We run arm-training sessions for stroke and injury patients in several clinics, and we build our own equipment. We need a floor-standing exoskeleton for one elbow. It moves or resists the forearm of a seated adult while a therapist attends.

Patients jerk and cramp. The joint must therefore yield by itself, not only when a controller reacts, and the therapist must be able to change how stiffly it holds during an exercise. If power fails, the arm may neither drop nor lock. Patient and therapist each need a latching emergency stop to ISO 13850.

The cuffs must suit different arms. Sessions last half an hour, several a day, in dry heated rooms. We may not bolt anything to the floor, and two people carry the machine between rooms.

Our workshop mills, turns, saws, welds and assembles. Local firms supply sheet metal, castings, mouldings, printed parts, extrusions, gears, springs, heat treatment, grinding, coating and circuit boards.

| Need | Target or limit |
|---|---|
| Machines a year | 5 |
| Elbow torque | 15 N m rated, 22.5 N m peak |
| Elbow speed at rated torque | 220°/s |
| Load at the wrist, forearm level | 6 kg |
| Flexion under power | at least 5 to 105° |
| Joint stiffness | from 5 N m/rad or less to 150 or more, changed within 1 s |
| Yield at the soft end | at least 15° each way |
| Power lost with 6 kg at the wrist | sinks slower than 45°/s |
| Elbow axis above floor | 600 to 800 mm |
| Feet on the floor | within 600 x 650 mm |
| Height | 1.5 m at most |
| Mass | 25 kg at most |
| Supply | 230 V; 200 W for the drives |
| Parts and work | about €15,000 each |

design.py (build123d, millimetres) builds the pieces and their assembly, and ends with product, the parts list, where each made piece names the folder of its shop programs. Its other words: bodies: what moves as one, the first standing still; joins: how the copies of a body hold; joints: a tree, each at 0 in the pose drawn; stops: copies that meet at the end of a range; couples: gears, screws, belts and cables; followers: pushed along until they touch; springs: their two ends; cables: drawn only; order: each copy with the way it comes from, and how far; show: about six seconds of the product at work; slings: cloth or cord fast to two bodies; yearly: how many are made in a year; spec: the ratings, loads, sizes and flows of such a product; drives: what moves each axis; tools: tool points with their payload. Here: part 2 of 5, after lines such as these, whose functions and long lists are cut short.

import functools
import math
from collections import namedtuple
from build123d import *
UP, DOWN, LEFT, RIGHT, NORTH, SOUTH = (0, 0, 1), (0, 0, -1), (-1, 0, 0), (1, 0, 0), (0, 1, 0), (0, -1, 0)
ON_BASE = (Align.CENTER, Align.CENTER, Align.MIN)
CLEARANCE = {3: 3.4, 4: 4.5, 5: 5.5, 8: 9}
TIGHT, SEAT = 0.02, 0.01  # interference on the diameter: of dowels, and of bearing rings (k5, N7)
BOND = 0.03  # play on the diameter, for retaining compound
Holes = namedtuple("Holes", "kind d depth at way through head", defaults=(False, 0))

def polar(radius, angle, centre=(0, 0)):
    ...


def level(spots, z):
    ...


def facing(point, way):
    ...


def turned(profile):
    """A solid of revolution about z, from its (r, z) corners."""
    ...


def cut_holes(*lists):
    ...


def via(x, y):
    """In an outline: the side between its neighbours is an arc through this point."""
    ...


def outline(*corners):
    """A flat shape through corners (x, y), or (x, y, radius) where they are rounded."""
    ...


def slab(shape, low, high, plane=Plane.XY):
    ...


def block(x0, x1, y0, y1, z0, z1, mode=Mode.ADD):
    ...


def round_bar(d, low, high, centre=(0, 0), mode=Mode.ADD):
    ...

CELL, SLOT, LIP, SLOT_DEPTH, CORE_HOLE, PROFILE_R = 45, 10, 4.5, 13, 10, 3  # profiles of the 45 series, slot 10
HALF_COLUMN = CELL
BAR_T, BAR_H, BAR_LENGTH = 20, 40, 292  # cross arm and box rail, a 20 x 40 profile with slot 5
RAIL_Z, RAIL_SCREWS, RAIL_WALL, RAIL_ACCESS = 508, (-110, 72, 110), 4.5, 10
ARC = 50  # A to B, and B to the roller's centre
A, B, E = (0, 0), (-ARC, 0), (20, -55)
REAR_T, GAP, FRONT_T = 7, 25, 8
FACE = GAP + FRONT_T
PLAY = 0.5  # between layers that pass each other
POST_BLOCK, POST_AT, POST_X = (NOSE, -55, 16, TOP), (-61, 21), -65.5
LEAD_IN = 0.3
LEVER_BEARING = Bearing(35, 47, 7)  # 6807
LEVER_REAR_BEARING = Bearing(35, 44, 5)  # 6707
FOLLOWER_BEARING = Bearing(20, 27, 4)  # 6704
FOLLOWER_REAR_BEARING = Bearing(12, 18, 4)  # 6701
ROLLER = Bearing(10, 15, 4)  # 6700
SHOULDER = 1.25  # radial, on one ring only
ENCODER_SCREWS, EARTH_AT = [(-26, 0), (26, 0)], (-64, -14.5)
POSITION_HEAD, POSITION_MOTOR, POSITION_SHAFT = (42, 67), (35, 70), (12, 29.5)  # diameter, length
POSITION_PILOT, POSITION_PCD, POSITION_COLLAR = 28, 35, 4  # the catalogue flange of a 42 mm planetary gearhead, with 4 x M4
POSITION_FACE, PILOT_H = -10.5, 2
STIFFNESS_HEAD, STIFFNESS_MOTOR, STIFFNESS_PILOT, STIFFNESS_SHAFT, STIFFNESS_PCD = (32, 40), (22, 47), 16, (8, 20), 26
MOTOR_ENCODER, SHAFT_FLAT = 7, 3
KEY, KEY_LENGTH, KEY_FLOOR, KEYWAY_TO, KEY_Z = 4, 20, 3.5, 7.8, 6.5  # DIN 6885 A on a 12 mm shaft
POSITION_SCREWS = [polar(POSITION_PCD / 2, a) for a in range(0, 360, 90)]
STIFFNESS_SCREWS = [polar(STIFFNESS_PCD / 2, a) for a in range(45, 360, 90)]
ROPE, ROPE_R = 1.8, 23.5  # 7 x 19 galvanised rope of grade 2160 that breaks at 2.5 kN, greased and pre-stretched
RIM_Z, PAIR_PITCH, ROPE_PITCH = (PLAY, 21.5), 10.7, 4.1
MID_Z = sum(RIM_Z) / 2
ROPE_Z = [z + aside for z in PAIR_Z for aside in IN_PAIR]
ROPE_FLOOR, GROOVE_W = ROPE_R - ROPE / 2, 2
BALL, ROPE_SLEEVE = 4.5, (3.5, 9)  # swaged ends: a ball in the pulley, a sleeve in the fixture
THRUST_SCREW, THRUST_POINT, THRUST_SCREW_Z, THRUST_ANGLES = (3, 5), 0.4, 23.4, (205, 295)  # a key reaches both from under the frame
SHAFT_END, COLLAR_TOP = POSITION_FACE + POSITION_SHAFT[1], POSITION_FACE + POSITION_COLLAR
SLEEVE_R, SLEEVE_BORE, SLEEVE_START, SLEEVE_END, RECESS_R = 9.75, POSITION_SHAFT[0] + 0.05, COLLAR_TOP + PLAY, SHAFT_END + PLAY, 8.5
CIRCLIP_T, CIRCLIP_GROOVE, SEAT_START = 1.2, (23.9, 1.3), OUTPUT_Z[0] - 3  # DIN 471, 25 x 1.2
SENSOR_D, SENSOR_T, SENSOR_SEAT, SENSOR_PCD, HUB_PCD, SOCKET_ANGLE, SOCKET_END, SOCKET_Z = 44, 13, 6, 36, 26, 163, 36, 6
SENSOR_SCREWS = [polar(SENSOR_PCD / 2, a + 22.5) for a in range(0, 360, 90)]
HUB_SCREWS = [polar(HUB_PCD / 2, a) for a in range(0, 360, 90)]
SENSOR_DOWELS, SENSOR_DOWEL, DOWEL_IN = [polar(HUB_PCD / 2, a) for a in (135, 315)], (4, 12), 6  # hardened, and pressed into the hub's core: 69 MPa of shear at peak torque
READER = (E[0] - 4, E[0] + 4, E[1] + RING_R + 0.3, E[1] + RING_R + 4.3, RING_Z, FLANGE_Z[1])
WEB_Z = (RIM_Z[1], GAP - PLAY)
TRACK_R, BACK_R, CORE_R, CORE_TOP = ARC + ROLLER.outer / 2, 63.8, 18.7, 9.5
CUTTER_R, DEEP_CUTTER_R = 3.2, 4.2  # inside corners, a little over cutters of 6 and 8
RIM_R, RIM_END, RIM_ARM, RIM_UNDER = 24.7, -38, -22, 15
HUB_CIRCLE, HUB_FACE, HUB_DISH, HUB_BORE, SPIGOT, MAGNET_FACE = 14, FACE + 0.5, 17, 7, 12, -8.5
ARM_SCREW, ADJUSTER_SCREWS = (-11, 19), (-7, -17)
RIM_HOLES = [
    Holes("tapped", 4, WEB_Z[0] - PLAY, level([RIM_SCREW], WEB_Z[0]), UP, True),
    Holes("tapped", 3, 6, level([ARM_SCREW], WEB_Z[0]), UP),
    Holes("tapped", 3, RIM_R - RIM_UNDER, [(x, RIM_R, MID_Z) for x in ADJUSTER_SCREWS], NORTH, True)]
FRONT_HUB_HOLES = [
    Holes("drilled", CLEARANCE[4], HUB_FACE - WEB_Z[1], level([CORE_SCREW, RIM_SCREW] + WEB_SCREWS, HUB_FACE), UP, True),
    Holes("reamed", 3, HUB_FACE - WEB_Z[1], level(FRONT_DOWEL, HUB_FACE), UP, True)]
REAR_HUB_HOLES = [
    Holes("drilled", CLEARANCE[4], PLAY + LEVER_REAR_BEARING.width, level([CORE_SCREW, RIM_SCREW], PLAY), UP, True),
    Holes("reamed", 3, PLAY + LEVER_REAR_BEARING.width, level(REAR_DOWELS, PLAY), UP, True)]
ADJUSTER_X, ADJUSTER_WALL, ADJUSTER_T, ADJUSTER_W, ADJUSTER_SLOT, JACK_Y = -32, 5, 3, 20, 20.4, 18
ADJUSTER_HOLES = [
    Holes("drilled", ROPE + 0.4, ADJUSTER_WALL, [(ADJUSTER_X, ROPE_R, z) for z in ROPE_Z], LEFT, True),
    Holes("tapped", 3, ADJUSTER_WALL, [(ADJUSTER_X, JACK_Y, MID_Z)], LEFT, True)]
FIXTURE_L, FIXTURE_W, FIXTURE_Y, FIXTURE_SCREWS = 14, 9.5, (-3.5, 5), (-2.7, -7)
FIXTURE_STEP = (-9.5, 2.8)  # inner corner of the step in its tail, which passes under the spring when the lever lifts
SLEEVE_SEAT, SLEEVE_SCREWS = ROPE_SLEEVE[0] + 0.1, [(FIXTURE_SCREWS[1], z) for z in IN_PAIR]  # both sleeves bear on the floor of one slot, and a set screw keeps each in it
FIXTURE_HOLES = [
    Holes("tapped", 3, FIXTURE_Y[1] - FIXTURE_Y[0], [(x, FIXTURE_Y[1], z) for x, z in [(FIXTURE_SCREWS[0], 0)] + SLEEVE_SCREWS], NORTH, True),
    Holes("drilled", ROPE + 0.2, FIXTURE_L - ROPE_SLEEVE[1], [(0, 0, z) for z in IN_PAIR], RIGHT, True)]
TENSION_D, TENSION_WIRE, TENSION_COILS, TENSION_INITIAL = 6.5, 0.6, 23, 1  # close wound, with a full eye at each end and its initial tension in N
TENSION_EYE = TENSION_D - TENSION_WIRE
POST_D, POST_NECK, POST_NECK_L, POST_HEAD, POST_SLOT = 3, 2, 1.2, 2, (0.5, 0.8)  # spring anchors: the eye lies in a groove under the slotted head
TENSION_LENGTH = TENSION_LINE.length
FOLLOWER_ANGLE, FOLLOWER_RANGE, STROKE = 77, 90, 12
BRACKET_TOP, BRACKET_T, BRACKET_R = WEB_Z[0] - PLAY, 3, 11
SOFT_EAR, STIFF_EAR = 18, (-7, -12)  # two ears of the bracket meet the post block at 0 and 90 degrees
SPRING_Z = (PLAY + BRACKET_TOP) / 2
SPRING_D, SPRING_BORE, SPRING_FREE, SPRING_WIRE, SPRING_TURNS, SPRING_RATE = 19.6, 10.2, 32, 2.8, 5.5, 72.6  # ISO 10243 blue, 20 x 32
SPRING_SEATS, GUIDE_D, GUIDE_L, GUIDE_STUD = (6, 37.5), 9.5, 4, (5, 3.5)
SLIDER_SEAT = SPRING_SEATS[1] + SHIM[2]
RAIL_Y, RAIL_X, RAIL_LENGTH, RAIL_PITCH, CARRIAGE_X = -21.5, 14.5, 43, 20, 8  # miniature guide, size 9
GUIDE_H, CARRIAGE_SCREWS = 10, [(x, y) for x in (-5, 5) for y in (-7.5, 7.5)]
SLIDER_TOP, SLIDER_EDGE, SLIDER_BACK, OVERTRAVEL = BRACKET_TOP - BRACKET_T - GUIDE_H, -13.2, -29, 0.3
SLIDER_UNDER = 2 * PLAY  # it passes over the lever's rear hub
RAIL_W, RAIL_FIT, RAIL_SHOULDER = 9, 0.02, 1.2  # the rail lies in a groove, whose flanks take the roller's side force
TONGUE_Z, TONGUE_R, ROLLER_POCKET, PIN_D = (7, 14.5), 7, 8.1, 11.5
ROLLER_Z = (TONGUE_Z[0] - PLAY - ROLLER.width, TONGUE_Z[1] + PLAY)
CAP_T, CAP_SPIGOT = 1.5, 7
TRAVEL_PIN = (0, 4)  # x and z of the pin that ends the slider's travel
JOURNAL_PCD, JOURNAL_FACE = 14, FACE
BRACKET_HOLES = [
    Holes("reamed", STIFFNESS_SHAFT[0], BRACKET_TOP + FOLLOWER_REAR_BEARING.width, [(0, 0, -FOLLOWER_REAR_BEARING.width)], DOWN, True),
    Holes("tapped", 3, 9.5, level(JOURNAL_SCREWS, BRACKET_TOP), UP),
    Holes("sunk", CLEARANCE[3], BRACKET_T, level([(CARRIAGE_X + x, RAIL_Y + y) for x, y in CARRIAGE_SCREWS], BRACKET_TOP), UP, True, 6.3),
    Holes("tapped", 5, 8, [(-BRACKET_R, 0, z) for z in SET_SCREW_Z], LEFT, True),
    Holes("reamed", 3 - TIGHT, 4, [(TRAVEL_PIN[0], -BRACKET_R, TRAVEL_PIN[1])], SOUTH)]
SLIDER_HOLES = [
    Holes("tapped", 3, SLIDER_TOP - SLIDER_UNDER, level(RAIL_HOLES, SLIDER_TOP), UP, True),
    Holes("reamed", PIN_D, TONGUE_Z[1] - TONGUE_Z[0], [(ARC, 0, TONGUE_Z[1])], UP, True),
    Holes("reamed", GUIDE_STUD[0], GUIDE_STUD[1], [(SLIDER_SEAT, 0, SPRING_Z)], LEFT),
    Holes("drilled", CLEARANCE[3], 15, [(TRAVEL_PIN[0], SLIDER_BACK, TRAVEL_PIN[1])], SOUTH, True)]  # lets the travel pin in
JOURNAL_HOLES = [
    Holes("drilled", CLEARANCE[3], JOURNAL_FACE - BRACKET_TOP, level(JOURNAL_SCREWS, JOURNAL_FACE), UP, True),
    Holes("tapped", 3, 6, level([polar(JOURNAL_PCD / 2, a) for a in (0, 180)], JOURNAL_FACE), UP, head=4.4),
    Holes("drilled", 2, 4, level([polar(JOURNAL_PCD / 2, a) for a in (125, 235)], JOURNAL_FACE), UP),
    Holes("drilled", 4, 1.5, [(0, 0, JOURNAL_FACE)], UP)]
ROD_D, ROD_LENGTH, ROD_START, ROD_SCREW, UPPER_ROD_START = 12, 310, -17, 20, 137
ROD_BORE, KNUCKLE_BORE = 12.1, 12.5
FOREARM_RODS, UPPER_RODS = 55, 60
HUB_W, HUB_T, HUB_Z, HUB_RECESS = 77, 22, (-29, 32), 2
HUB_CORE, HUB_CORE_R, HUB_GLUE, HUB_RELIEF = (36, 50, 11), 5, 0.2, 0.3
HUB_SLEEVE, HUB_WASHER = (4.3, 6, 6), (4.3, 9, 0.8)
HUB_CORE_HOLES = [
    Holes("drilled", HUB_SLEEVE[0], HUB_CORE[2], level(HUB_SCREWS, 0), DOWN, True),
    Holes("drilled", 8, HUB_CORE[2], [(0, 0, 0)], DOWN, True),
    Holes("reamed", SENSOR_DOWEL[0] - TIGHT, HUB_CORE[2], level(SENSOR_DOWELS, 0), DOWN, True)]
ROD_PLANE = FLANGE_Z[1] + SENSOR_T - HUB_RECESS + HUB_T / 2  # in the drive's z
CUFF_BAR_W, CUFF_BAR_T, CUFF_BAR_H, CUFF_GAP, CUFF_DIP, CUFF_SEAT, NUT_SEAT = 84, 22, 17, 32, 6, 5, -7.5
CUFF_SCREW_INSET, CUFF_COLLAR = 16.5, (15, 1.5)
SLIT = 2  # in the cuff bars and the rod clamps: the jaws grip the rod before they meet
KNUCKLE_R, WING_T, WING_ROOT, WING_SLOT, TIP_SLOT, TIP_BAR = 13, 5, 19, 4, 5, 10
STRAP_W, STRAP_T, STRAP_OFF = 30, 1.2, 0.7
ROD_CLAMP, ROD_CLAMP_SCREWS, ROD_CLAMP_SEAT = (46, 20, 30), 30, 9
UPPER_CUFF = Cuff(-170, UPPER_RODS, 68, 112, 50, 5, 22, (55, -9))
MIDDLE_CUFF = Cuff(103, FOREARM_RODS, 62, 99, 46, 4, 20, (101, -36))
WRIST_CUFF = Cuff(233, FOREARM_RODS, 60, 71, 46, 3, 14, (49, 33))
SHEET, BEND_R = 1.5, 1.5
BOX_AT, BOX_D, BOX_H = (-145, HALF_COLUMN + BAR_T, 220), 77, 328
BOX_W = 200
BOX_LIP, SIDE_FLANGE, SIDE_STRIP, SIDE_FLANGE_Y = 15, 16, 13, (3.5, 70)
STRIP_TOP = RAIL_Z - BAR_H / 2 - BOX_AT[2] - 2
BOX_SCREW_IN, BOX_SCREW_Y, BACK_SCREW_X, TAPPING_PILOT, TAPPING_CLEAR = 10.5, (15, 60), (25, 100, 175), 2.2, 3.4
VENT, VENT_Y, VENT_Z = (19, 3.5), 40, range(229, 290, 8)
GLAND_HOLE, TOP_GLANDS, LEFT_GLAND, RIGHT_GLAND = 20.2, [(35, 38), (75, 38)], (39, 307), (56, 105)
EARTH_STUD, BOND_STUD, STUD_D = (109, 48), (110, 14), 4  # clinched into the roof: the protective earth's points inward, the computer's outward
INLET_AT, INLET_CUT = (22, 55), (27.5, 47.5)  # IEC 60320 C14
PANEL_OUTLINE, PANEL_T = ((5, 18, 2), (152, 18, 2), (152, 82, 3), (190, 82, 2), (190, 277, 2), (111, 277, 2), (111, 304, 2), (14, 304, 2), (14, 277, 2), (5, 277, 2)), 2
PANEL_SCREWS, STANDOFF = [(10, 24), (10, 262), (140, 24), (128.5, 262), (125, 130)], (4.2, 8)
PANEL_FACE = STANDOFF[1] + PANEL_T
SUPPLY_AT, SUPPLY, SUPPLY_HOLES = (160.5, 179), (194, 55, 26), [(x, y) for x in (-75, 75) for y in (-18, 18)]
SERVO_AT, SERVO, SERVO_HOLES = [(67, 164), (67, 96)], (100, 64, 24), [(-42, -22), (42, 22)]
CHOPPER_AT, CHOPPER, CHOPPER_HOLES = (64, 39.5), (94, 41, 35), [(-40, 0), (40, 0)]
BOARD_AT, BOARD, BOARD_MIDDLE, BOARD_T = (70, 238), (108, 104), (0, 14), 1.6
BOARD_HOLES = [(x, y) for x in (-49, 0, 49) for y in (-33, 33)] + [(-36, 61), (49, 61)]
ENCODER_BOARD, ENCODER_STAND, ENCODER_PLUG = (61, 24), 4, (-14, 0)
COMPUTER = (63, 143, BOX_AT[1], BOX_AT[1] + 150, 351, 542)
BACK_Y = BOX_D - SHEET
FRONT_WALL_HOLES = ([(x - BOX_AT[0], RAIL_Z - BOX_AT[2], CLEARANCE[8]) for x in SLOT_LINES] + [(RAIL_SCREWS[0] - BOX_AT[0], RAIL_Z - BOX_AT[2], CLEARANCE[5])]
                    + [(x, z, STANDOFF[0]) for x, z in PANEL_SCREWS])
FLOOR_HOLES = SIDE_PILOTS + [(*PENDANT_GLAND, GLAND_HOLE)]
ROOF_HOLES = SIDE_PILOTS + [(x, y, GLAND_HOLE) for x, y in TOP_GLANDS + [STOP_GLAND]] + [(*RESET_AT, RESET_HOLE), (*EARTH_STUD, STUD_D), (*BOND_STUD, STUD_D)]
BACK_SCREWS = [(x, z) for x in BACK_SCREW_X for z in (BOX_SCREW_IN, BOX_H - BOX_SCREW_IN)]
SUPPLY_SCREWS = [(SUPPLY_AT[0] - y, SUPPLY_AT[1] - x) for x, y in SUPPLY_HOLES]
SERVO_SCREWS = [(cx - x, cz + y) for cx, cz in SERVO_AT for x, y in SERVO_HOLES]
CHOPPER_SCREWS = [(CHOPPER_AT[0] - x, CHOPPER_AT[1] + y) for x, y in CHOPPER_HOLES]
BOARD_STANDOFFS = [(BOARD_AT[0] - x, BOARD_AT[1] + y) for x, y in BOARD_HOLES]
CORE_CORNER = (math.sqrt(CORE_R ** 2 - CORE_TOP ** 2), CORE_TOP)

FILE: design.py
def make_cable_track():
    side = outline((RIM_ARM, RIM_UNDER), (-5, RIM_UNDER, DEEP_CUTTER_R), (-1, CORE_TOP, 2), (*CORE_CORNER, DEEP_CUTTER_R), via(CORE_R, 0), polar(CORE_R, RIM_END),
                   polar(RIM_R, RIM_END), via(RIM_R, 0), (0, RIM_R), (RIM_ARM, RIM_R))
    far = RIM_R + 2
    groove = outline((RIM_ARM - 1, ROPE_FLOOR), (0, ROPE_FLOOR), via(ROPE_FLOOR, 0), polar(ROPE_FLOOR, RIM_END - 5), polar(far, RIM_END - 5), via(far, 0), (0, far), (RIM_ARM - 1, far))
    with BuildPart() as track:
        add(slab(side, PLAY, WEB_Z[0]))
        for z in ROPE_Z:
            add(slab(groove, z - GROOVE_W / 2, z + GROOVE_W / 2), mode=Mode.SUBTRACT)
        cut_holes(*RIM_HOLES)
    return track.part


def front_hub_profile():
    seat, back, spigot, end = (LEVER_BEARING.bore - BOND) / 2, FACE - LEVER_BEARING.width, SPIGOT / 2 - 0.01, WEB_Z[1] - 2.5
    outside = [(spigot - LEAD_IN, end), (spigot, end + LEAD_IN), (spigot, WEB_Z[1]), (seat + SHOULDER, WEB_Z[1]), (seat + SHOULDER, back), (seat, back), (seat, HUB_FACE - LEAD_IN), (seat - LEAD_IN, HUB_FACE)]
    inside = [(HUB_DISH / 2, HUB_FACE), (HUB_BORE / 2, HUB_FACE - (HUB_DISH - HUB_BORE) / 2), (HUB_BORE / 2, end)]
    return outside, inside


def make_front_hub():
    outside, inside = front_hub_profile()
    with BuildPart() as hub:
        add(turned(outside + inside))
        cut_holes(*FRONT_HUB_HOLES)
    return hub.part


MAGNET = (6, 3)


def rear_hub_profile():
    seat, end, pocket = (LEVER_REAR_BEARING.bore + SEAT) / 2, -LEVER_REAR_BEARING.width, MAGNET[0] / 2 + 0.05
    outside = [(5, MAGNET_FACE), (5, end), (seat - LEAD_IN, end), (seat, end + LEAD_IN), (seat, 0), (seat + SHOULDER, 0), (seat + SHOULDER, PLAY)]
    inside = [(0, PLAY), (0, MAGNET_FACE + MAGNET[1]), (pocket, MAGNET_FACE + MAGNET[1]), (pocket, MAGNET_FACE)]
    return outside, inside


def make_rear_hub():
    outside, inside = rear_hub_profile()
    with BuildPart() as hub:
        add(turned(outside + inside))
        cut_holes(*REAR_HUB_HOLES)
    return hub.part


def make_adjuster():
    top, wall = RIM_R + ADJUSTER_T, ADJUSTER_X + ADJUSTER_WALL
    side = outline((0, RIM_R), (0, top), (ADJUSTER_X, top), (ADJUSTER_X, RIM_UNDER), (wall, RIM_UNDER), (wall, RIM_R))
    with BuildPart() as adjuster:
        add(slab(side, MID_Z - ADJUSTER_W / 2, MID_Z + ADJUSTER_W / 2))
        with BuildSketch(Plane.XZ.offset(-top)):
            with Locations((sum(ADJUSTER_SCREWS) / 2, MID_Z)):
                SlotOverall(ADJUSTER_SLOT, CLEARANCE[3])
        extrude(amount=ADJUSTER_T, mode=Mode.SUBTRACT)
        cut_holes(*ADJUSTER_HOLES)
    return adjuster.part


def make_rope_fixture():
    with BuildPart() as fixture:
        block(-FIXTURE_L, 0, *FIXTURE_Y, -FIXTURE_W / 2, FIXTURE_W / 2)
        block(-FIXTURE_L, *FIXTURE_STEP, FIXTURE_Y[1], -FIXTURE_W / 2, FIXTURE_W / 2, Mode.SUBTRACT)
        with BuildSketch(Plane.YZ.offset(-FIXTURE_L)):
            SlotCenterToCenter(ROPE_PITCH, SLEEVE_SEAT, rotation=90)
        extrude(amount=ROPE_SLEEVE[1], mode=Mode.SUBTRACT)
        cut_holes(*FIXTURE_HOLES)
    return fixture.part


def make_tension_spring():
    r = TENSION_D / 2
    first = r + 2 * TENSION_WIRE
    with BuildPart() as spring:
        round_bar(TENSION_D, first, TENSION_LENGTH - first)
        round_bar(TENSION_D - 2 * TENSION_WIRE, 0, TENSION_LENGTH, mode=Mode.SUBTRACT)
        with Locations(*[facing((0, 0, z), NORTH) for z in (r, TENSION_LENGTH - r)]):
            Torus(TENSION_EYE / 2, TENSION_WIRE / 2)
    return spring.part

def make_spring_post(length):
    """Its groove lies at z = 0."""
    r, neck, half = POST_D / 2, POST_NECK / 2, POST_NECK_L / 2
    with BuildPart() as post:
        add(turned([*shank(POST_D, length - POST_HEAD), (r, -half), (neck, -half), (neck, half), (r, half), (r, POST_HEAD), (0, POST_HEAD)]))
        block(-POST_SLOT[0] / 2, POST_SLOT[0] / 2, -POST_D, POST_D, POST_HEAD - POST_SLOT[1], POST_HEAD, Mode.SUBTRACT)
    return post.part


# ================================================================ follower

def make_follower_bracket():
    seat, journal = SPRING_SEATS[0], FOLLOWER_REAR_BEARING
    hub = outline((seat, -BRACKET_R), (seat, BRACKET_R), (0, BRACKET_R), via(-BRACKET_R, 0), (0, -BRACKET_R))
    soft, stiff = POST_BLOCK[1] - B[0] + 0.02, 0.02 - POST_BLOCK[2]
    plate = outline((seat, BRACKET_R), (2.5, BRACKET_R, 5.5), (-2, SOFT_EAR, 1), (soft, SOFT_EAR), (soft, 12, CUTTER_R), (-12, 5, 5), (-12, -3, CUTTER_R), (stiff, STIFF_EAR[0]), (stiff, STIFF_EAR[1]), (-10, -17, 6),
                    (-4, -33.5, 3), (18, -33.5, 3), (18, -9.5, 2), (seat, -9.5, CUTTER_R))
    with BuildPart() as bracket:
        add(slab(hub, PLAY, BRACKET_TOP))
        add(slab(plate, BRACKET_TOP - BRACKET_T, BRACKET_TOP))
        r = (journal.bore + SEAT) / 2
        add(turned([(0, PLAY), (r + 1, PLAY), (r + 1, 0), (r, 0), (r, LEAD_IN - journal.width), (r - LEAD_IN, -journal.width), (0, -journal.width)]))
        block(seat, seat + 2, -r, r, 0, PLAY, Mode.SUBTRACT)
        with Locations(facing((seat, 0, SPRING_Z), RIGHT)):  # centres the spring
            Cylinder(GUIDE_D / 2, GUIDE_L, align=ON_BASE)
        cut_holes(*BRACKET_HOLES)
    return bracket.part


def journal_profile():
    seat, back, spigot, end = (FOLLOWER_BEARING.bore - BOND) / 2, FACE - FOLLOWER_BEARING.width, STIFFNESS_SHAFT[0] / 2 - 0.01, BRACKET_TOP - 4
    return [(spigot - LEAD_IN, end), (spigot, end + LEAD_IN), (spigot, BRACKET_TOP), (seat + 1, BRACKET_TOP), (seat + 1, back), (seat, back),
            (seat, JOURNAL_FACE - LEAD_IN), (seat - LEAD_IN, JOURNAL_FACE)], [(0, JOURNAL_FACE), (0, end)]


def make_follower_journal():
    outside, inside = journal_profile()
    with BuildPart() as journal:
        add(turned(outside + inside))
        cut_holes(*JOURNAL_HOLES)
    return journal.part


def make_slider():
    seat, start, notch, corner, side = SLIDER_SEAT, RAIL_X - RAIL_LENGTH / 2, SLIDER_EDGE - 5.5, 47, 10.5
    first, last = TRAVEL_PIN[0] - 1.5 - OVERTRAVEL, TRAVEL_PIN[0] + 1.5 + STROKE
    arm = outline((start, SLIDER_EDGE), (start, SLIDER_BACK, 2), (36, SLIDER_BACK, 3), (40, -25.5, 3), (corner, -14), (corner, side), (seat, side), (seat, SLIDER_EDGE, DEEP_CUTTER_R),
                  (last, SLIDER_EDGE), (last, notch, DEEP_CUTTER_R), (first, notch, DEEP_CUTTER_R), (first, SLIDER_EDGE))
    head = outline((seat, side), (seat, -16.5), (corner - 2, -16.5), (corner, -14), (corner, side))
    tongue = outline((corner, -14), polar(TONGUE_R, -41, (ARC, 0)), via(ARC + TONGUE_R, 0), polar(TONGUE_R, 55, (ARC, 0)), (corner, side), (corner - 5, 0))
    with BuildPart() as slider:
        add(slab(arm, SLIDER_UNDER, SLIDER_TOP + RAIL_SHOULDER))
        block(start, corner, RAIL_Y - (RAIL_W + RAIL_FIT) / 2, RAIL_Y + (RAIL_W + RAIL_FIT) / 2, SLIDER_TOP, BRACKET_TOP, Mode.SUBTRACT)
        add(slab(head, SLIDER_UNDER, BRACKET_TOP))
        round_bar(2 * ROLLER_POCKET, SLIDER_UNDER, BRACKET_TOP, (ARC, 0), Mode.SUBTRACT)
        add(slab(tongue, *TONGUE_Z))
        block(ARC - ROLLER_POCKET - 1, corner, -ROLLER_POCKET, ROLLER_POCKET, *TONGUE_Z)
        cut_holes(*SLIDER_HOLES)
    return slider.part


def guide_profile():
    stud = (GUIDE_STUD[0] - BOND) / 2
    return [(stud - LEAD_IN, 0.3 - GUIDE_STUD[1]), (stud, 0.3 + LEAD_IN - GUIDE_STUD[1]), (stud, 0), (GUIDE_D / 2, 0), (GUIDE_D / 2, GUIDE_L - 1), (GUIDE_D / 2 - 1, GUIDE_L)], [(0, GUIDE_L), (0, 0.3 - GUIDE_STUD[1])]


def make_spring_guide():
    outside, inside = guide_profile()
    return turned(outside + inside)


def pin_profile():
    """The pin is alike at both ends; z = 0 is its middle."""
    seat, middle, half = ROLLER.bore / 2, (PIN_D - BOND) / 2, ROLLER_Z[1] - SPRING_Z
    end = half + ROLLER.width
    outside = [(middle, half - 0.2), (middle - 0.2, half), (seat, half), (seat, end - LEAD_IN), (seat - LEAD_IN, end)]
    inside = [(CAP_SPIGOT / 2, end), (CAP_SPIGOT / 2, end - CAP_T - 0.2), (1.5, end - CAP_T - 0.2)]
    return [(r, -z) for r, z in outside[::-1]] + outside, inside + [(r, -z) for r, z in inside[::-1]]


def make_roller_pin():
    outside, inside = pin_profile()
    return turned(outside + inside)


def cap_profile():
    spigot = CAP_SPIGOT / 2 - 0.05
    return [(spigot, -CAP_T), (spigot, 0), (5.6, 0), (5.6, CAP_T)], [(3.15, CAP_T), (CLEARANCE[3] / 2, CAP_T - 1.45), (CLEARANCE[3] / 2, -CAP_T)]


def make_roller_cap():
    outside, inside = cap_profile()
    return turned(outside + inside)


# ================================================================ arm and cuffs

ROD_HOLES = [Holes("tapped", 4, ROD_D, [(0, -ROD_D / 2, ROD_SCREW - ROD_START)], SOUTH, True)]


def make_upper_rod():
    with BuildPart() as rod:
        round_bar(ROD_D, 0, ROD_LENGTH)
        chamfer(rod.edges().filter_by(GeomType.CIRCLE), LEAD_IN)
    return rod.part


def make_forearm_rod():
    with BuildPart() as rod:
        add(make_upper_rod())
        cut_holes(*ROD_HOLES)
    return rod.part


def rod_places(spacing):
    return [(-spacing / 2, 0), (spacing / 2, 0)]


def rod_bores(spots, top, depth):
    """They are drilled to size after sintering."""
    return Holes("drilled", ROD_BORE, depth, level(spots, top), UP, True)


HUB_FLOOR = HUB_RECESS - HUB_T / 2 + HUB_CORE[2]
HUB_SEAT = HUB_FLOOR + HUB_SLEEVE[2]
HUB_BORES = rod_bores(rod_places(FOREARM_RODS), HUB_Z[1], HUB_Z[1] - ROD_START)._replace(through=False, head=ROD_BORE + 1)
CLAMP_BORE = rod_bores([A], ROD_CLAMP[2] / 2, ROD_CLAMP[2])


def cuff_bores(spacing):
    return rod_bores(rod_places(spacing), CUFF_BAR_H / 2 + CUFF_COLLAR[1], CUFF_BAR_H + CUFF_COLLAR[1])


def make_forearm_hub():
    with BuildPart() as hub:
        with BuildSketch(Plane.XY.offset(HUB_Z[0])):
            RectangleRounded(HUB_W, HUB_T, 8)
        extrude(amount=HUB_Z[1] - HUB_Z[0])
        fillet(hub.edges().group_by(Axis.Z)[0] + hub.edges().group_by(Axis.Z)[-1], 1)
        spots = [(x, HUB_T / 2, z) for x, z in HUB_SCREWS]
        cut_holes(HUB_BORES, Holes("drilled", HUB_SLEEVE[1] + 0.3, HUB_T, spots, NORTH, True), Holes("flat", 9.5, HUB_T / 2 - HUB_SEAT, spots, NORTH, True),
                  Holes("drilled", 6.5, HUB_T, [(0, HUB_T / 2, 0)], NORTH, True),
                  Holes("flat", SENSOR_D + 2 * HUB_RELIEF, HUB_RECESS + HUB_RELIEF, [(0, -HUB_T / 2, 0)], SOUTH, True),  # clears the sensor
                  Holes("drilled", CLEARANCE[4], HUB_T - 3, [(x, -HUB_T / 2, ROD_SCREW) for x, _ in rod_places(FOREARM_RODS)], SOUTH, True))
        with BuildSketch(Plane.XZ.offset(-HUB_FLOOR)):  # the core's pocket
            RectangleRounded(HUB_CORE[0] + 2 * HUB_GLUE, HUB_CORE[1] + 2 * HUB_GLUE, HUB_CORE_R + HUB_GLUE)
        extrude(amount=HUB_T, mode=Mode.SUBTRACT)
    return hub.part


def make_hub_core():  # it lies on the sensor at z = 0
    with BuildPart() as core:
        with BuildSketch():
            RectangleRounded(*HUB_CORE[:2], HUB_CORE_R)
        extrude(amount=HUB_CORE[2])
        chamfer(core.edges().group_by(Axis.Z)[-1], LEAD_IN)
        cut_holes(*HUB_CORE_HOLES)
    return core.part


def sleeve_profile():
    bore, r, length = HUB_SLEEVE[0] / 2, HUB_SLEEVE[1] / 2, HUB_SLEEVE[2]
    return [(r, 0), (r, length - LEAD_IN), (r - LEAD_IN, length)], [(bore, length), (bore, 0)]


def make_hub_sleeve():
    outside, inside = sleeve_profile()
    return turned(outside + inside)


def cuff_screws(spacing):
    return [s * (spacing / 2 - CUFF_SCREW_INSET) for s in (-1, 1)]


def cuff_bar(spacing):
    """Slit from rod to rod; two screws draw it shut on both."""
    w, t, dip = CUFF_BAR_W / 2, CUFF_BAR_T / 2, spacing / 2 - 4
    side = outline((-w, -t, 6), (w, -t, 6), (w, t, 9), (dip, t, 8), via(0, CUFF_DIP), (-dip, t, 8), (-w, t, 9))
    with BuildPart() as bar:
        add(slab(side, -CUFF_BAR_H / 2, CUFF_BAR_H / 2))
        fillet(bar.edges().group_by(Axis.Z)[0] + bar.edges().group_by(Axis.Z)[-1], 2)
        r, top = CUFF_COLLAR[0] / 2, CUFF_BAR_H / 2 + CUFF_COLLAR[1]
        with Locations(*rod_places(spacing)):  # a collar round each rod, on the side away from the wings
            add(turned([(0, 0), (r, 0), (r, top - 0.4), (r - 0.4, top), (0, top)]))
        Box(spacing, SLIT, 2 * top, mode=Mode.SUBTRACT)
        spots = [(x, t, 0) for x in cuff_screws(spacing)]
        cut_holes(cuff_bores(spacing), Holes("drilled", CLEARANCE[4], CUFF_BAR_T, spots, NORTH, True), Holes("flat", 8.6, t - CUFF_SEAT, spots, NORTH, True))
        with BuildSketch(Plane.XZ.offset(-NUT_SEAT)):  # pockets for the nuts
            with Locations(*[(x, 0) for x in cuff_screws(spacing)]):
                RegularPolygon(3.7, 6, major_radius=False)
        extrude(amount=t, mode=Mode.SUBTRACT)
    return bar.part


def make_forearm_cuff_bar():
    return cuff_bar(FOREARM_RODS)


def make_upper_cuff_bar():
    return cuff_bar(UPPER_RODS)


def slot_angle(cuff, k):
    """The k-th slot from a wing's tip, in degrees round its curve."""
    return cuff.sweep - math.degrees((TIP_BAR + k * cuff.pitch) / cuff.r)


def wing(cuff):
    """Turns on a rod, at the origin, between the two bars; its blade curves round the limb toward +x."""
    centre, inner, high = (0, cuff.r - KNUCKLE_R), cuff.r - WING_T, (CUFF_GAP - 2 * LEAD_IN) / 2
    root = math.degrees(WING_ROOT / inner)

    def band(start, end):
        a, m, b = start - 90, (start + end) / 2 - 90, end - 90
        return outline(polar(cuff.r, a, centre), via(*polar(cuff.r, m, centre)), polar(cuff.r, b, centre), polar(inner, b, centre), via(*polar(inner, m, centre)), polar(inner, a, centre))

    with BuildPart() as blade:
        add(slab(band(root, cuff.sweep), -cuff.height / 2, cuff.height / 2))
        fillet([e for e in blade.edges().filter_by(GeomType.LINE) if abs(e.length - WING_T) < 0.01], 5)
        fillet([e for f in blade.faces().sort_by(SortBy.AREA)[-2:] for e in f.edges()], 1.5)
    neck = outline((0, -KNUCKLE_R), via(*polar(cuff.r, root / 2 - 90, centre)), polar(cuff.r, root - 87, centre), polar(inner, root - 87, centre), (7, 3), (0, 0))
    with BuildPart() as whole:
        round_bar(2 * KNUCKLE_R - 0.2, -high, high)
        add(slab(neck, -high, high))
        add(blade.part)
        round_bar(KNUCKLE_BORE, -high, high, mode=Mode.SUBTRACT)
        for k in range(cuff.slots):
            a = slot_angle(cuff, k) - 90
            with BuildSketch(Plane((*polar(inner - 1, a, centre), 0), x_dir=UP, z_dir=(*polar(1, a), 0))):
                RectangleRounded(STRAP_W + 2, WING_SLOT if k else TIP_SLOT, 1)
            extrude(amount=WING_T + 2, mode=Mode.SUBTRACT)
    return whole.part


def make_upper_wing():
    return wing(UPPER_CUFF)


def make_middle_wing():
    return wing(MIDDLE_CUFF)


def make_wrist_wing():
    return wing(WRIST_CUFF)


def wing_place(cuff, side):
    """Where a wing stands in its cuff; side is -1 on the left, where it is turned over."""
    return Pos(side * cuff.rods / 2, 0, 0) * Rot(0, 180 * (side < 0), 0) * Rot(0, 0, cuff.closed[side > 0])


def on_wing(cuff, side, radius, angle, centre=None):
    """A point of a wing's curve, in the cuff's plane."""
    point = (wing_place(cuff, side) * Pos(*polar(radius, angle - 90, centre or (0, cuff.r - KNUCKLE_R)))).position
    return Vector(point.X, point.Y)


def strap_face(cuff, off):
    """The loop that lies so far off the wings: behind the knuckles, up each wing, through its last slot and across the limb."""
    r, knuckle, turn = cuff.r + off, KNUCKLE_R + off, 1 + off
    bend = slot_angle(cuff, 0) - math.degrees((TIP_SLOT / 2 + 0.6) / cuff.r)
    left, right = Vector(-cuff.rods / 2, 0), Vector(cuff.rods / 2, 0)
    splayed = cuff.closed[1] < 0  # then the strap leaves the right wing before it reaches the knuckle
    far, far_r = (on_wing(cuff, 1, 0, 0), r) if splayed else (right, knuckle)
    span = far - left
    leave = math.degrees(math.atan2(span.Y, span.X) - math.acos((knuckle - far_r) / span.length))
    back = [left + Vector(polar(knuckle, leave)), far + Vector(polar(far_r, leave))]
    with BuildSketch() as loop:
        with BuildLine():
            Line(*back)
            mouths = []
            for side, start in zip((-1, 1), back):
                if side < 0 or not splayed:
                    RadiusArc(start, on_wing(cuff, side, r, 0), -side * knuckle)
                    start = on_wing(cuff, side, r, 0)
                RadiusArc(start, on_wing(cuff, side, r, bend), -side * r)
                pivot = polar(cuff.r - 1, bend - 90, (0, cuff.r - KNUCKLE_R))
                entry = on_wing(cuff, side, turn, bend + 90, pivot)
                RadiusArc(on_wing(cuff, side, r, bend), entry, -side * turn)
                inward = (on_wing(cuff, side, 0, 0) - on_wing(cuff, side, r, bend)).normalized()
                Line(entry, entry + inward * (WING_T - 1))
                mouths.append((entry + inward * (WING_T - 1), inward))
            (a, way_a), (b, way_b) = mouths
            Bezier(a, a + way_a * (16 - 2 * off), b + way_b * (16 - 2 * off), b)
        make_face()
    return loop.sketch


def strap(cuff):
    with BuildPart() as band:
        add(slab(strap_face(cuff, STRAP_OFF + STRAP_T / 2), -STRAP_W / 2, STRAP_W / 2))
        add(slab(strap_face(cuff, STRAP_OFF - STRAP_T / 2), -STRAP_W, STRAP_W), mode=Mode.SUBTRACT)
    return band.part


def make_upper_strap():
    return strap(UPPER_CUFF)


def make_middle_strap():
    return strap(MIDDLE_CUFF)


def make_wrist_strap():
    with BuildPart() as band:
        add(strap(WRIST_CUFF))
        add(strap_tail())
    return band.part


def make_buckle():
    """A cam buckle; it bears on the strap at y = 0, and the strap runs along x."""
    cheek = outline((-21, 0), (21, 0, 2), (21, 6, 3), (2, 11, 6), (-21, 7, 3))
    lever = outline((-20, 0), (5, 0, 2), (6, 10, 4), (-20, 8, 1))
    with BuildPart() as buckle:
        for side in (-1, 1):
            add(slab(cheek, side * 17 - 1.5, side * 17 + 1.5))
        add(slab(lever, -STRAP_W / 2, STRAP_W / 2))
        for x, y, d in ((1, 5, 4), (11, 2.5, 5), (18, 2, 4)):  # the cam's pin and the two bars that the webbing passes
            round_bar(d, -16, 16, (x, y))
    return buckle.part


def buckle_place(cuff, angle):
    """On the outside of a wing, in the wing's own frame."""
    return Pos(*polar(cuff.r + STRAP_OFF + STRAP_T / 2, angle - 90, (0, cuff.r - KNUCKLE_R))) * Rot(0, 0, angle + 180)


def strap_tail():
    """The free end, which hangs from the wrist cuff's buckle: x, y, z in the cuff, and the way that its width lies."""
    stations = [((62.6, 37, 0), (0, 0, 1)), ((71, 40, 8), (-0.45, 0.2, 0.85)), ((82, 44, 25), (-0.5, 0.8, 0.4)), ((101, 46, 42), (-0.3, 1, 0.25)),
                ((120, 46, 64), (-0.35, 1, 0.3)), ((134, 46, 86), (-0.3, 1, 0.2))]
    points = [Vector(p) for p, _ in stations]
    with BuildPart() as tail:
        for k, (point, across) in enumerate(stations):
            along = points[min(k + 1, len(points) - 1)] - points[max(k - 1, 0)]
            wide = Vector(across).normalized()
            with BuildSketch(Plane(point, x_dir=wide, z_dir=along - wide * along.dot(wide))):
                Rectangle(STRAP_W - 1, STRAP_T)
        loft()
    return tail.part


def make_rod_clamp():
    w, t, h = ROD_CLAMP[0] / 2, ROD_CLAMP[1], ROD_CLAMP[2] / 2
    back = ARM_FACE
    side = outline((-w, back), (w, back), (w, back + t - 1.5, 7), via(0, back + t + 0.5), (-w, back + t - 1.5, 7))
    with BuildPart() as clamp:
        add(slab(side, -h, h))
        fillet(clamp.edges().group_by(Axis.Z)[0] + clamp.edges().group_by(Axis.Z)[-1], 1.5)
        block(0, w, -SLIT / 2, SLIT / 2, -h, h, Mode.SUBTRACT)
        spots = [(s * ROD_CLAMP_SCREWS / 2, back + t + 1, 0) for s in (-1, 1)]
        cut_holes(CLAMP_BORE, Holes("drilled", CLEARANCE[4], t + 1, spots, NORTH, True),
                  Holes("flat", 8.6, back + t + 1 - ROD_CLAMP_SEAT, spots, NORTH, True))
    return clamp.part


DRIVE_Y = -CELL / 2 + GAP / 2  # the rear plate's inner face: the frame is centred on the column's front slot
ARM_FACE = HALF_COLUMN + BAR_T + DRIVE_Y - ROD_PLANE  # the cross arm's front face, from the rods' plane


# ================================================================ box

def wall_holes(spots, point, way):
    for u, v, d in spots:
        cut_holes(Holes("drilled", d, SHEET, [point(u, v)], way, True))


def make_box_chassis():
    low, high, outer = SHEET, BOX_H - SHEET, BEND_R + SHEET
    side = outline((0, low, outer), (BACK_Y, low, outer), (BACK_Y, low + BOX_LIP), (BACK_Y - SHEET, low + BOX_LIP), (BACK_Y - SHEET, low + SHEET, BEND_R), (SHEET, low + SHEET, BEND_R),
                   (SHEET, high - SHEET, BEND_R), (BACK_Y - SHEET, high - SHEET, BEND_R), (BACK_Y - SHEET, high - BOX_LIP), (BACK_Y, high - BOX_LIP), (BACK_Y, high, outer), (0, high, outer))
    with BuildPart() as chassis:
        add(slab(side, outer, BOX_W - outer, Plane.YZ))
        wall_holes(FRONT_WALL_HOLES, lambda x, z: (x, 0, z), SOUTH)
        wall_holes(FLOOR_HOLES, lambda x, y: (x, y, low), DOWN)
        wall_holes(ROOF_HOLES, lambda x, y: (x, y, high), UP)
        wall_holes([(x, z, TAPPING_PILOT) for x, z in BACK_SCREWS], lambda x, z: (x, BACK_Y, z), NORTH)
    return chassis.part


def side_cut_outs(right):
    """Vents, gland and inlet in a side panel: y and z of the box."""
    with BuildSketch() as cut_outs:
        with Locations(*[(VENT_Y, z) for z in VENT_Z]):
            SlotOverall(*VENT)
        with Locations(RIGHT_GLAND if right else LEFT_GLAND):
            Circle(GLAND_HOLE / 2)
        if right:
            with Locations(INLET_AT):
                RectangleRounded(*INLET_CUT, 1)
            with Locations(*[(BOX_D - 19, z) for z in range(15, 56, 8)]):
                SlotOverall(*VENT)
    return cut_outs.sketch


def box_side(right):
    outer = BEND_R + SHEET

    def flange(length):
        return outline((0, outer), via(*polar(outer, 225, (outer, outer))), (outer, 0), (length, 0), (length, SHEET), (outer, SHEET), via(*polar(BEND_R, 225, (outer, outer))), (SHEET, outer))

    with BuildPart() as side:
        block(0, SHEET, SHEET, BOX_D, outer, BOX_H - outer)
        add(slab(flange(SIDE_STRIP), outer, STRIP_TOP, Plane((0, -SHEET, 0))))
        add(slab(flange(SIDE_FLANGE), -SIDE_FLANGE_Y[1], -SIDE_FLANGE_Y[0], Plane.XZ))
        add(slab(flange(SIDE_FLANGE), *SIDE_FLANGE_Y, Plane((0, 0, BOX_H), x_dir=RIGHT, z_dir=NORTH)))
        add(slab(side_cut_outs(right), 0, SHEET, Plane.YZ), mode=Mode.SUBTRACT)
        for z, way in ((0, DOWN), (BOX_H, UP)):
            cut_holes(Holes("drilled", TAPPING_CLEAR, SHEET, [(BOX_SCREW_IN, y, z) for y in BOX_SCREW_Y], way, True))
        if right:
            mirror(about=Plane.YZ.offset(BOX_W / 2), mode=Mode.REPLACE)
    return side.part


def make_box_left_side():
    return box_side(False)


def make_box_right_side():
    return box_side(True)


def back_panel_face():
    with BuildSketch() as panel:
        with Locations((BOX_W / 2, BOX_H / 2)):
            RectangleRounded(BOX_W - 2 * SHEET - 1, BOX_H - 2 * SHEET - 1, 2)
        with Locations(*BACK_SCREWS):
            Circle(TAPPING_CLEAR / 2, mode=Mode.SUBTRACT)
    return panel.sketch


def make_box_back():  # a plain cover
    return slab(back_panel_face(), -BOX_D, -BACK_Y, Plane.XZ)


def mounting_plate_face():
    with BuildSketch() as panel:
        add(outline(*PANEL_OUTLINE))
        for spots, d in ((PANEL_SCREWS, CLEARANCE[3]), (SUPPLY_SCREWS + SERVO_SCREWS + CHOPPER_SCREWS, CLEARANCE[4]), (BOARD_STANDOFFS, STANDOFF[0])):
            with Locations(*spots):
                Circle(d / 2, mode=Mode.SUBTRACT)
    return panel.sketch


def make_mounting_plate():  # its notch clears the mains inlet
    return slab(mounting_plate_face(), -PANEL_FACE, -STANDOFF[1], Plane.XZ)


def board(size, holes, middle=(0, 0)):
    with BuildPart() as card:
        with BuildSketch():
            with Locations(middle):
                RectangleRounded(*size, 2)
            with Locations(*holes):
                Circle(1.6, mode=Mode.SUBTRACT)
        extrude(amount=BOARD_T)
    return card.part


def make_interface_board():
    return board(BOARD, BOARD_HOLES, BOARD_MIDDLE)


def make_encoder_board():
    return board(ENCODER_BOARD, ENCODER_SCREWS)


# ================================================================ bought: fasteners

def socket(flats, top, depth):
    with Locations((0, 0, top - depth)):
        add(hexagon(flats, depth), mode=Mode.SUBTRACT)


@functools.cache
def hexagon(flats, height):
    with BuildPart() as prism:
        with BuildSketch():
            RegularPolygon(flats / 2, 6, major_radius=False)
        extrude(amount=height)
    return prism.part


def shank(d, length):
    return [(0, -length), (0.38 * d, -length), (d / 2, 0.12 * d - length)]


def cross_recess(size, top):
    for turn in (0, 90):
        with Locations(Pos(0, 0, top) * Rot(0, 0, turn)):
            Box(size, 0.2 * size, 0.7 * size, mode=Mode.SUBTRACT)


def domed(d, length, r, rim, top, crown):
    with BuildPart() as screw:
        with BuildSketch(Plane.XZ):
            with BuildLine():
                Polyline((crown, top), (0, top), *shank(d, length), (d / 2, 0), (r, 0), (r, rim))
                RadiusArc((r, rim), (crown, top), -1.1 * r)
            make_face()
        revolve(axis=Axis.Z)
    return screw.part


@functools.cache
def make_button_screw(d, length):
    head, flats = {3: (5.7, 2), 4: (7.6, 2.5), 8: (14, 5)}[d]
    body = domed(d, length, head / 2, 0.08 * d, 0.55 * d, 0.42 * d)
    with BuildPart() as screw:
        add(body)
        socket(flats, 0.55 * d, 0.35 * d)
    return screw.part


@functools.cache
def make_cap_screw(d, length):
    r = {3: 2.75, 4: 3.5, 5: 4.25}[d]
    with BuildPart() as screw:
        add(turned([*shank(d, length), (d / 2, 0), (r, 0), (r, 0.9 * d), (0.9 * r, d), (0, d)]))
        socket({3: 2.5, 4: 3, 5: 4}[d], d, 0.55 * d)
    return screw.part


@functools.cache
def make_countersunk_screw(d, length):
    r = 1.12 * d
    with BuildPart() as screw:
        add(turned([*shank(d, length), (d / 2, d / 2 - r), (r, 0), (0, 0)]))
        socket({3: 2, 4: 2.5}[d], 0, 0.44 * d)
    return screw.part


@functools.cache
def make_recessed_screw(length):  # ISO 7046, M3
    with BuildPart() as screw:
        add(turned([*shank(3, length), (1.5, -1.65), (2.8, -0.35), (2.8, 0), (0, 0)]))
        cross_recess(3, 0)
    return screw.part


def make_tapping_screw():
    body = domed(2.9, 6.5, 2.75, 1.2, 2.4, 1.5)
    with BuildPart() as screw:
        add(body)
        cross_recess(3, 2.4)
    return screw.part


@functools.cache
def make_set_screw(d, length):
    with BuildPart() as screw:
        add(turned([*shank(d, length), (d / 2, 0), (0, 0)]))
        socket(d / 2, 0, 0.39 * length)
    return screw.part


def make_cone_screw(d, length):  # ISO 4027
    with BuildPart() as screw:
        add(turned([(0, -length), (THRUST_POINT, -length), (d / 2, d / 2 - THRUST_POINT - length), (d / 2, 0), (0, 0)]))
        socket(d / 2, 0, 0.39 * length)
    return screw.part


def make_stud(length):
    """Self-clinching; its head lies flush in the sheet's far face, z = 0."""
    return turned([(r, -z) for r, z in shank(STUD_D, length)] + [(STUD_D / 2, 0), (0, 0)])


def make_serrated_washer(bore, outer, height):  # DIN 6798 A, pressed flat
    with BuildPart() as washer:
        add(make_ring(bore, outer, height))
        with PolarLocations(outer / 2, 12):
            Box(outer / 4, 0.3, 2 * height, mode=Mode.SUBTRACT)
    return washer.part

def make_circlip():  # DIN 471, 25 x 1.2
    inner, lug, width, gap = CIRCLIP_GROOVE[0] / 2, 4.4, 3, 4.2
    across = gap / 2 + 2
    down = math.sqrt((inner + lug - 2) ** 2 - across ** 2)
    with BuildPart() as ring:
        with BuildSketch():
            with Locations((0, 0.2 * width)):
                Circle(inner + 0.8 * width)
            Rectangle(gap + 8, inner + lug, align=(Align.CENTER, Align.MAX))
            Circle(inner + lug, mode=Mode.INTERSECT)
            Circle(inner, mode=Mode.SUBTRACT)
            Rectangle(gap, 2 * inner, align=(Align.CENTER, Align.MAX), mode=Mode.SUBTRACT)
            with Locations((-across, -down), (across, -down)):  # for the pliers
                Circle(1, mode=Mode.SUBTRACT)
        extrude(amount=CIRCLIP_T)
    return ring.part


def make_dowel(d, length):
    c = d / 10
    return turned([(0, 0), (d / 2 - c, 0), (d / 2, c), (d / 2, length - c), (d / 2 - c, length), (0, length)])


def make_rope_ball():
    with BuildPart() as ball:
        Sphere(BALL / 2)
        Cylinder(ROPE / 2, BALL, mode=Mode.SUBTRACT)
    return ball.part


def make_magnet():
    r, h = MAGNET[0] / 2, MAGNET[1]
    return turned([(0, 0), (r - 0.15, 0), (r, 0.2), (r, h - 0.2), (r - 0.15, h), (0, h)])


def make_ring(bore, outer, height):
    return turned([(bore / 2, 0), (outer / 2, 0), (outer / 2, height), (bore / 2, height)])


def make_nut(d, flats, height):
    with BuildPart() as nut:
        add(hexagon(flats, height))
        add(turned([(d / 2, 0), (flats / 2, 0), (0.6 * flats, 0.06 * flats), (0.6 * flats, height - 0.06 * flats), (flats / 2, height), (d / 2, height)]), mode=Mode.INTERSECT)
    return nut.part


def make_flange_nut():  # DIN 6923, M8
    with BuildPart() as nut:
        add(make_nut(8, 13, 8))
        add(turned([(4, 0), (8.95, 0), (8.95, 1.2), (6.5, 2.3), (4, 2.3)]))
    return nut.part


def make_t_bolt(length):
    """The profile's face is z = 0; the head lies along x, across the slot and under its lips."""
    with BuildPart() as bolt:
        add(turned([(0, -LIP), (4, -LIP), (4, length - LIP - 0.8), (3.2, length - LIP), (0, length - LIP)]))
        with BuildSketch(Plane.XY.offset(-LIP)):
            RectangleRounded(18, 9.4, 2)
        extrude(amount=-3.8)
    return bolt.part


def make_slot_nut():
    """A hammer nut, placed like a T-bolt."""
    with BuildPart() as nut:
        with BuildSketch(Plane.XY.offset(-LIP)):
            RectangleRounded(18, 9.4, 2)
        extrude(amount=-3.8)
        round_bar(9.4, -LIP, -1.5)
        round_bar(4, -LIP - 3.8, -1.5, mode=Mode.SUBTRACT)
    return nut.part


def make_drive_nut():
    """A T-slot nut, placed like a T-bolt; it lies along the slot, y, and a sprung ball keeps it there."""
    half = [(4.85, 1.8 - LIP), (4.85, -LIP), (7.5, -LIP), (7.5, -LIP - 5), (5, -LIP - 7.5)]
    with BuildPart() as nut:
        add(slab(outline(*half, *[(-x, z) for x, z in half[::-1]]), -8, 14, Plane.XZ))
        with Locations((0, -11.4, 2 - SLOT_DEPTH)):
            Sphere(2)
        round_bar(8, -SLOT_DEPTH, 0, mode=Mode.SUBTRACT)
    return nut.part


def make_key():
    with BuildPart() as key:
        with BuildSketch(Plane.YZ.offset(KEY_FLOOR)):
            with Locations((0, KEY_Z)):
                SlotOverall(KEY_LENGTH, KEY, rotation=90)
        extrude(amount=KEY)
    return key.part


# ================================================================ bought: bearings, guide, spring, motors and sensors

def bearing_ring(bearing, outer):
    section, c, w = (bearing.outer - bearing.bore) / 2, 0.25, bearing.width
    if outer:
        a, b = bearing.outer / 2 - 0.3 * section, bearing.outer / 2
        return turned([(a, 0), (b - c, 0), (b, c), (b, w - c), (b - c, w), (a, w)])
    a, b = bearing.bore / 2, bearing.bore / 2 + 0.3 * section
    return turned([(a + c, 0), (b, 0), (b, w), (a + c, w), (a, w - c), (a, c)])


def make_outer_ring(bearing):
    return bearing_ring(bearing, True)


def make_shielded_ring(bearing):
    with BuildPart() as ring:
        add(make_outer_ring(bearing))
        add(make_seal(bearing))
    return ring.part


def make_inner_ring(bearing):
    return bearing_ring(bearing, False)


def make_balls(bearing, count):
    """The balls of an open bearing in their cage."""
    section, r, z = (bearing.outer - bearing.bore) / 2, (bearing.outer + bearing.bore) / 4, bearing.width / 2
    with BuildPart() as balls:
        add(turned([(r - 0.1 * section, z - 0.3), (r + 0.1 * section, z - 0.3), (r + 0.1 * section, z + 0.3), (r - 0.1 * section, z + 0.3)]))
        with Locations((0, 0, z)):
            with PolarLocations(r, count):
                Sphere(0.195 * section)
    return balls.part


def make_seal(bearing):
    section = (bearing.outer - bearing.bore) / 2
    a, b = bearing.bore / 2 + 0.3 * section + 0.05, bearing.outer / 2 - 0.3 * section
    return turned([(a, 0.2), (b, 0.2), (b, bearing.width - 0.2), (a, bearing.width - 0.2)])


def rail_section(play):
    w, n, h = RAIL_W / 2 + play, 3.7 + play, 6.5
    half = [(w, -play), (w, 0.45 * h), (n, 0.58 * h), (n, 0.68 * h), (w, 0.8 * h), (w, h + play)]
    return outline(*half, *[(-x, y) for x, y in half[::-1]])


def make_guide_rail():
    with BuildPart() as rail:
        add(slab(rail_section(0), -RAIL_LENGTH / 2, RAIL_LENGTH / 2, Plane.YZ))
        spots = [(s * RAIL_PITCH / 2, 0, 6.5) for s in (-1, 1)]
        cut_holes(Holes("drilled", 3.5, 6.5, spots, UP, True), Holes("flat", 6, 3.5, spots, UP, True))
    return rail.part


def make_carriage():
    with BuildPart() as carriage:
        block(-9.45, 9.45, -10, 10, 2, GUIDE_H)
        block(-13.45, 13.45, -9.7, 9.7, 2, GUIDE_H - 0.4)  # end caps
        block(-14.45, 14.45, -9.4, 9.4, 2, GUIDE_H - 0.7)  # end seals
        add(slab(rail_section(0.05), -15, 15, Plane.YZ), mode=Mode.SUBTRACT)
        cut_holes(Holes("flat", 3, 3.6, level(CARRIAGE_SCREWS, GUIDE_H), UP, True))
    return carriage.part


def make_die_spring():
    """Flat wire, with ends that are closed and ground."""
    length, mean = SPRING_SEATS[1] - SPRING_SEATS[0], (SPRING_D + SPRING_BORE) / 4
    end = SPRING_WIRE / 2
    with BuildPart() as spring:
        with BuildLine():
            coil = Helix((length - 2 * end - 0.4) / SPRING_TURNS, length - 2 * end - 0.4, mean, (0, 0, end + 0.2))
        with BuildSketch(Plane.XZ):
            with Locations((mean, end + 0.2)):
                RectangleRounded((SPRING_D - SPRING_BORE) / 2 - 0.2, SPRING_WIRE, 1)
        sweep(path=coil, is_frenet=True)
        for z in (0, length - end):
            add(turned([(SPRING_BORE / 2, z), (SPRING_D / 2, z), (SPRING_D / 2, z + end), (SPRING_BORE / 2, z + end)]))
    return spring.part


def gearhead(head, boss, shaft, screws, thread):
    """Its flange face is z = 0, and the shaft points up."""
    r, length = head[0] / 2, head[1]
    with BuildPart() as case:
        add(turned([(0, -length), (r - 1, -length), (r, 1 - length), (r, -0.5), (r - 0.5, 0), (boss / 2 - 0.01, 0), (boss / 2 - 0.01, PILOT_H), (shaft / 2 + 0.05, PILOT_H), (shaft / 2 + 0.05, -12), (0, -12)]))
        cut_holes(Holes("flat", thread, 9, level(screws, 0), UP, True))
    return case.part


def motor(head, size):
    """The motor behind a gearhead, with its two tabs and its encoder."""
    r, front = size[0] / 2, -head[1]
    rear = front - size[1]
    with BuildPart() as case:
        add(turned([(0, front), (r, front), (r, rear + 0.5), (r - 0.5, rear), (r - 1.5, rear), (r - 1.5, rear - MOTOR_ENCODER + 1), (r - 2.5, rear - MOTOR_ENCODER), (0, rear - MOTOR_ENCODER)]))
        block(-1.4, 1.4, -r - 6, r + 6, rear + 1.5, rear + 2.3)
    return case.part


def make_position_gearhead():
    return gearhead(POSITION_HEAD, POSITION_PILOT, POSITION_SHAFT[0] + 3, POSITION_SCREWS, 4)


def make_position_motor():
    return motor(POSITION_HEAD, POSITION_MOTOR)


def make_position_shaft():
    r, end, collar = POSITION_SHAFT[0] / 2, SHAFT_END, POSITION_FACE - 12
    with BuildPart() as shaft:
        add(turned([(0, collar), (r + 1.5, collar), (r + 1.5, COLLAR_TOP), (r - 0.005, COLLAR_TOP), (r - 0.005, end - 0.5), (r - 0.5, end), (0, end)]))
        add(make_key(), mode=Mode.SUBTRACT)
        cut_holes(Holes("flat", 5, 12.5, [(0, 0, end)], UP, True))
    return shaft.part


def make_stiffness_gearhead():
    return gearhead(STIFFNESS_HEAD, STIFFNESS_PILOT, STIFFNESS_SHAFT[0], STIFFNESS_SCREWS, 3)


def make_stiffness_motor():
    return motor(STIFFNESS_HEAD, STIFFNESS_MOTOR)


def make_stiffness_shaft():
    r, end = STIFFNESS_SHAFT[0] / 2 - 0.005, STIFFNESS_SHAFT[1] - REAR_T
    with BuildPart() as shaft:
        add(turned([(0, -REAR_T - 12), (r, -REAR_T - 12), (r, end - 0.5), (r - 0.5, end), (0, end)]))
        block(-r, -SHAFT_FLAT, -r, r, -1, end, Mode.SUBTRACT)
    return shaft.part


def make_torque_sensor():
    r, boss = SENSOR_D / 2, RECESS_R - 0.02
    with BuildPart() as sensor:
        add(turned([(3.25, -2), (boss, -2), (boss, 0), (r, 0), (r, SENSOR_T - 0.5), (r - 0.5, SENSOR_T), (3.25, SENSOR_T)]))
        spots = level(SENSOR_SCREWS, SENSOR_T)
        cut_holes(Holes("drilled", CLEARANCE[3], SENSOR_T, spots, UP, True), Holes("flat", 6, SENSOR_T - SENSOR_SEAT, spots, UP, True), Holes("flat", 4, 8.5, level(HUB_SCREWS, SENSOR_T), UP, True),
                  Holes("flat", SENSOR_DOWEL[0] + 0.01, DOWEL_IN + PLAY, level(SENSOR_DOWELS, SENSOR_T), UP, True))
    return sensor.part


def make_sensor_outlet():
    with BuildPart() as outlet:
        with Locations(facing((SENSOR_D / 2, 0, SOCKET_Z), RIGHT)):
            add(hexagon(8, 4))
            Cylinder(3.5, SOCKET_END - SENSOR_D / 2, align=ON_BASE)
    return outlet.part


def make_reader():
    with BuildPart() as reader:
        block(*READER)
    return reader.part


FLEX_END = (-14, 34, -12)


def make_flex_lead():
    """The reader's flat lead: up across the lever's hub and back over the frame."""
    stations = [(READER[0] + 1, READER[3] - 2, READER[5] + 0.15, 2), (9, -22, 42.7, 2), (4, -6, 40, 2), (0, 12, 38.5, 3), (-4.5, 27, 36.5, 5),
                (-8, 36, 26, 5), (-11, 39, 8, 5), (*FLEX_END, 5)]
    points = [Vector(s[:3]) for s in stations]
    with BuildPart() as lead:
        for k, (*point, width) in enumerate(stations):
            along = (points[min(k + 1, len(points) - 1)] - points[max(k - 1, 0)]).normalized()
            wide = Vector(1, 0.3, 0) if k < 5 else Vector(RIGHT)
            with BuildSketch(Plane(point, x_dir=wide - along * wide.dot(along), z_dir=along)):
                Rectangle(width, 0.3)
        loft()
    return lead.part


# ================================================================ bought: electrics

def make_power_supply():
    """Mains terminals at +x, and 48 V at -x."""
    length, width, high = SUPPLY
    with BuildPart() as supply:
        Box(length - 30, width, high, align=ON_BASE)
        Box(length, width, 1.5, align=ON_BASE)
        for end, poles in ((1, 3), (-1, 2)):
            with Locations((end * (length / 2 - 8), 0, 0)):
                Box(14, 9.5 * poles, 15, align=ON_BASE)
                with GridLocations(0, 9.5, 1, poles + 1):
                    Box(14, 1.5, 22, align=ON_BASE)
                with GridLocations(0, 9.5, 1, poles):
                    Cylinder(3.3, 17.5, align=ON_BASE)
        cut_holes(Holes("flat", 4, 6, level(SUPPLY_HOLES, 0), DOWN, True))
    return supply.part


def make_brake_chopper():
    length, width, high = CHOPPER
    with BuildPart() as chopper:
        Box(length, width, high, align=ON_BASE)
        with Locations((8, 0, high)):  # fins over its resistor
            with GridLocations(7, 0, 10, 1):
                Box(4, width, 24, mode=Mode.SUBTRACT)
        with Locations((10 - length / 2, 0, high)):
            Box(12, 9, 8, align=ON_BASE)
        with Locations((10 - length / 2, 0, high + 8)):
            with GridLocations(5, 0, 2, 1):
                Cylinder(1.6, 8, mode=Mode.SUBTRACT)
        cut_holes(Holes("flat", 4, 6, level(CHOPPER_HOLES, 0), DOWN, True))
    return chopper.part


def make_servo_drive():
    length, width, high = SERVO
    with BuildPart() as drive:
        block(-length / 2, length / 2, -width / 2, width / 2, 0, high)
        fillet(drive.edges().filter_by(Axis.Z), 3)
        for y, poles in ((-width / 2 + 7, 6), (width / 2 - 7, 12)):  # plug-in terminals for power and signals
            with Locations((0, y, high)):
                Box(5 * poles + 2, 9, 8, align=ON_BASE)
            with Locations((0, y, high + 8)):
                with GridLocations(5, 0, poles, 1):
                    Cylinder(1.6, 8, mode=Mode.SUBTRACT)
        cut_holes(Holes("flat", 4, 6, level(SERVO_HOLES, 0), DOWN, True))
    return drive.part


COMPUTER_PORTS = [(105, 446, 13), (110, 381, 15), (110, 361, 15), (130, 458, 12)]  # y, z and size of the plugs in its side


def make_computer():
    x0, x1, y0, y1, z0, z1 = COMPUTER
    with BuildPart() as computer:
        block(*COMPUTER)
        chamfer(computer.edges().filter_by(Axis.Y), 1)
        for z in (z0 + 12, z1 - 16):  # seams of its end covers
            block(x0, x1, y0, y0 + 0.5, z, z + 1, Mode.SUBTRACT)
        for y, z, size in COMPUTER_PORTS:
            with Locations(facing((x1, y, z), RIGHT)):
                add(turned([(0, 0), (size / 2, 0), (size / 2, 20), (size / 2 - 1, 23), (4, 30), (0, 30)]))
        cut_holes(Holes("flat", 5, 10, [(x, y0, RAIL_Z) for x in RAIL_SCREWS[1:]], SOUTH, True))
    return computer.part
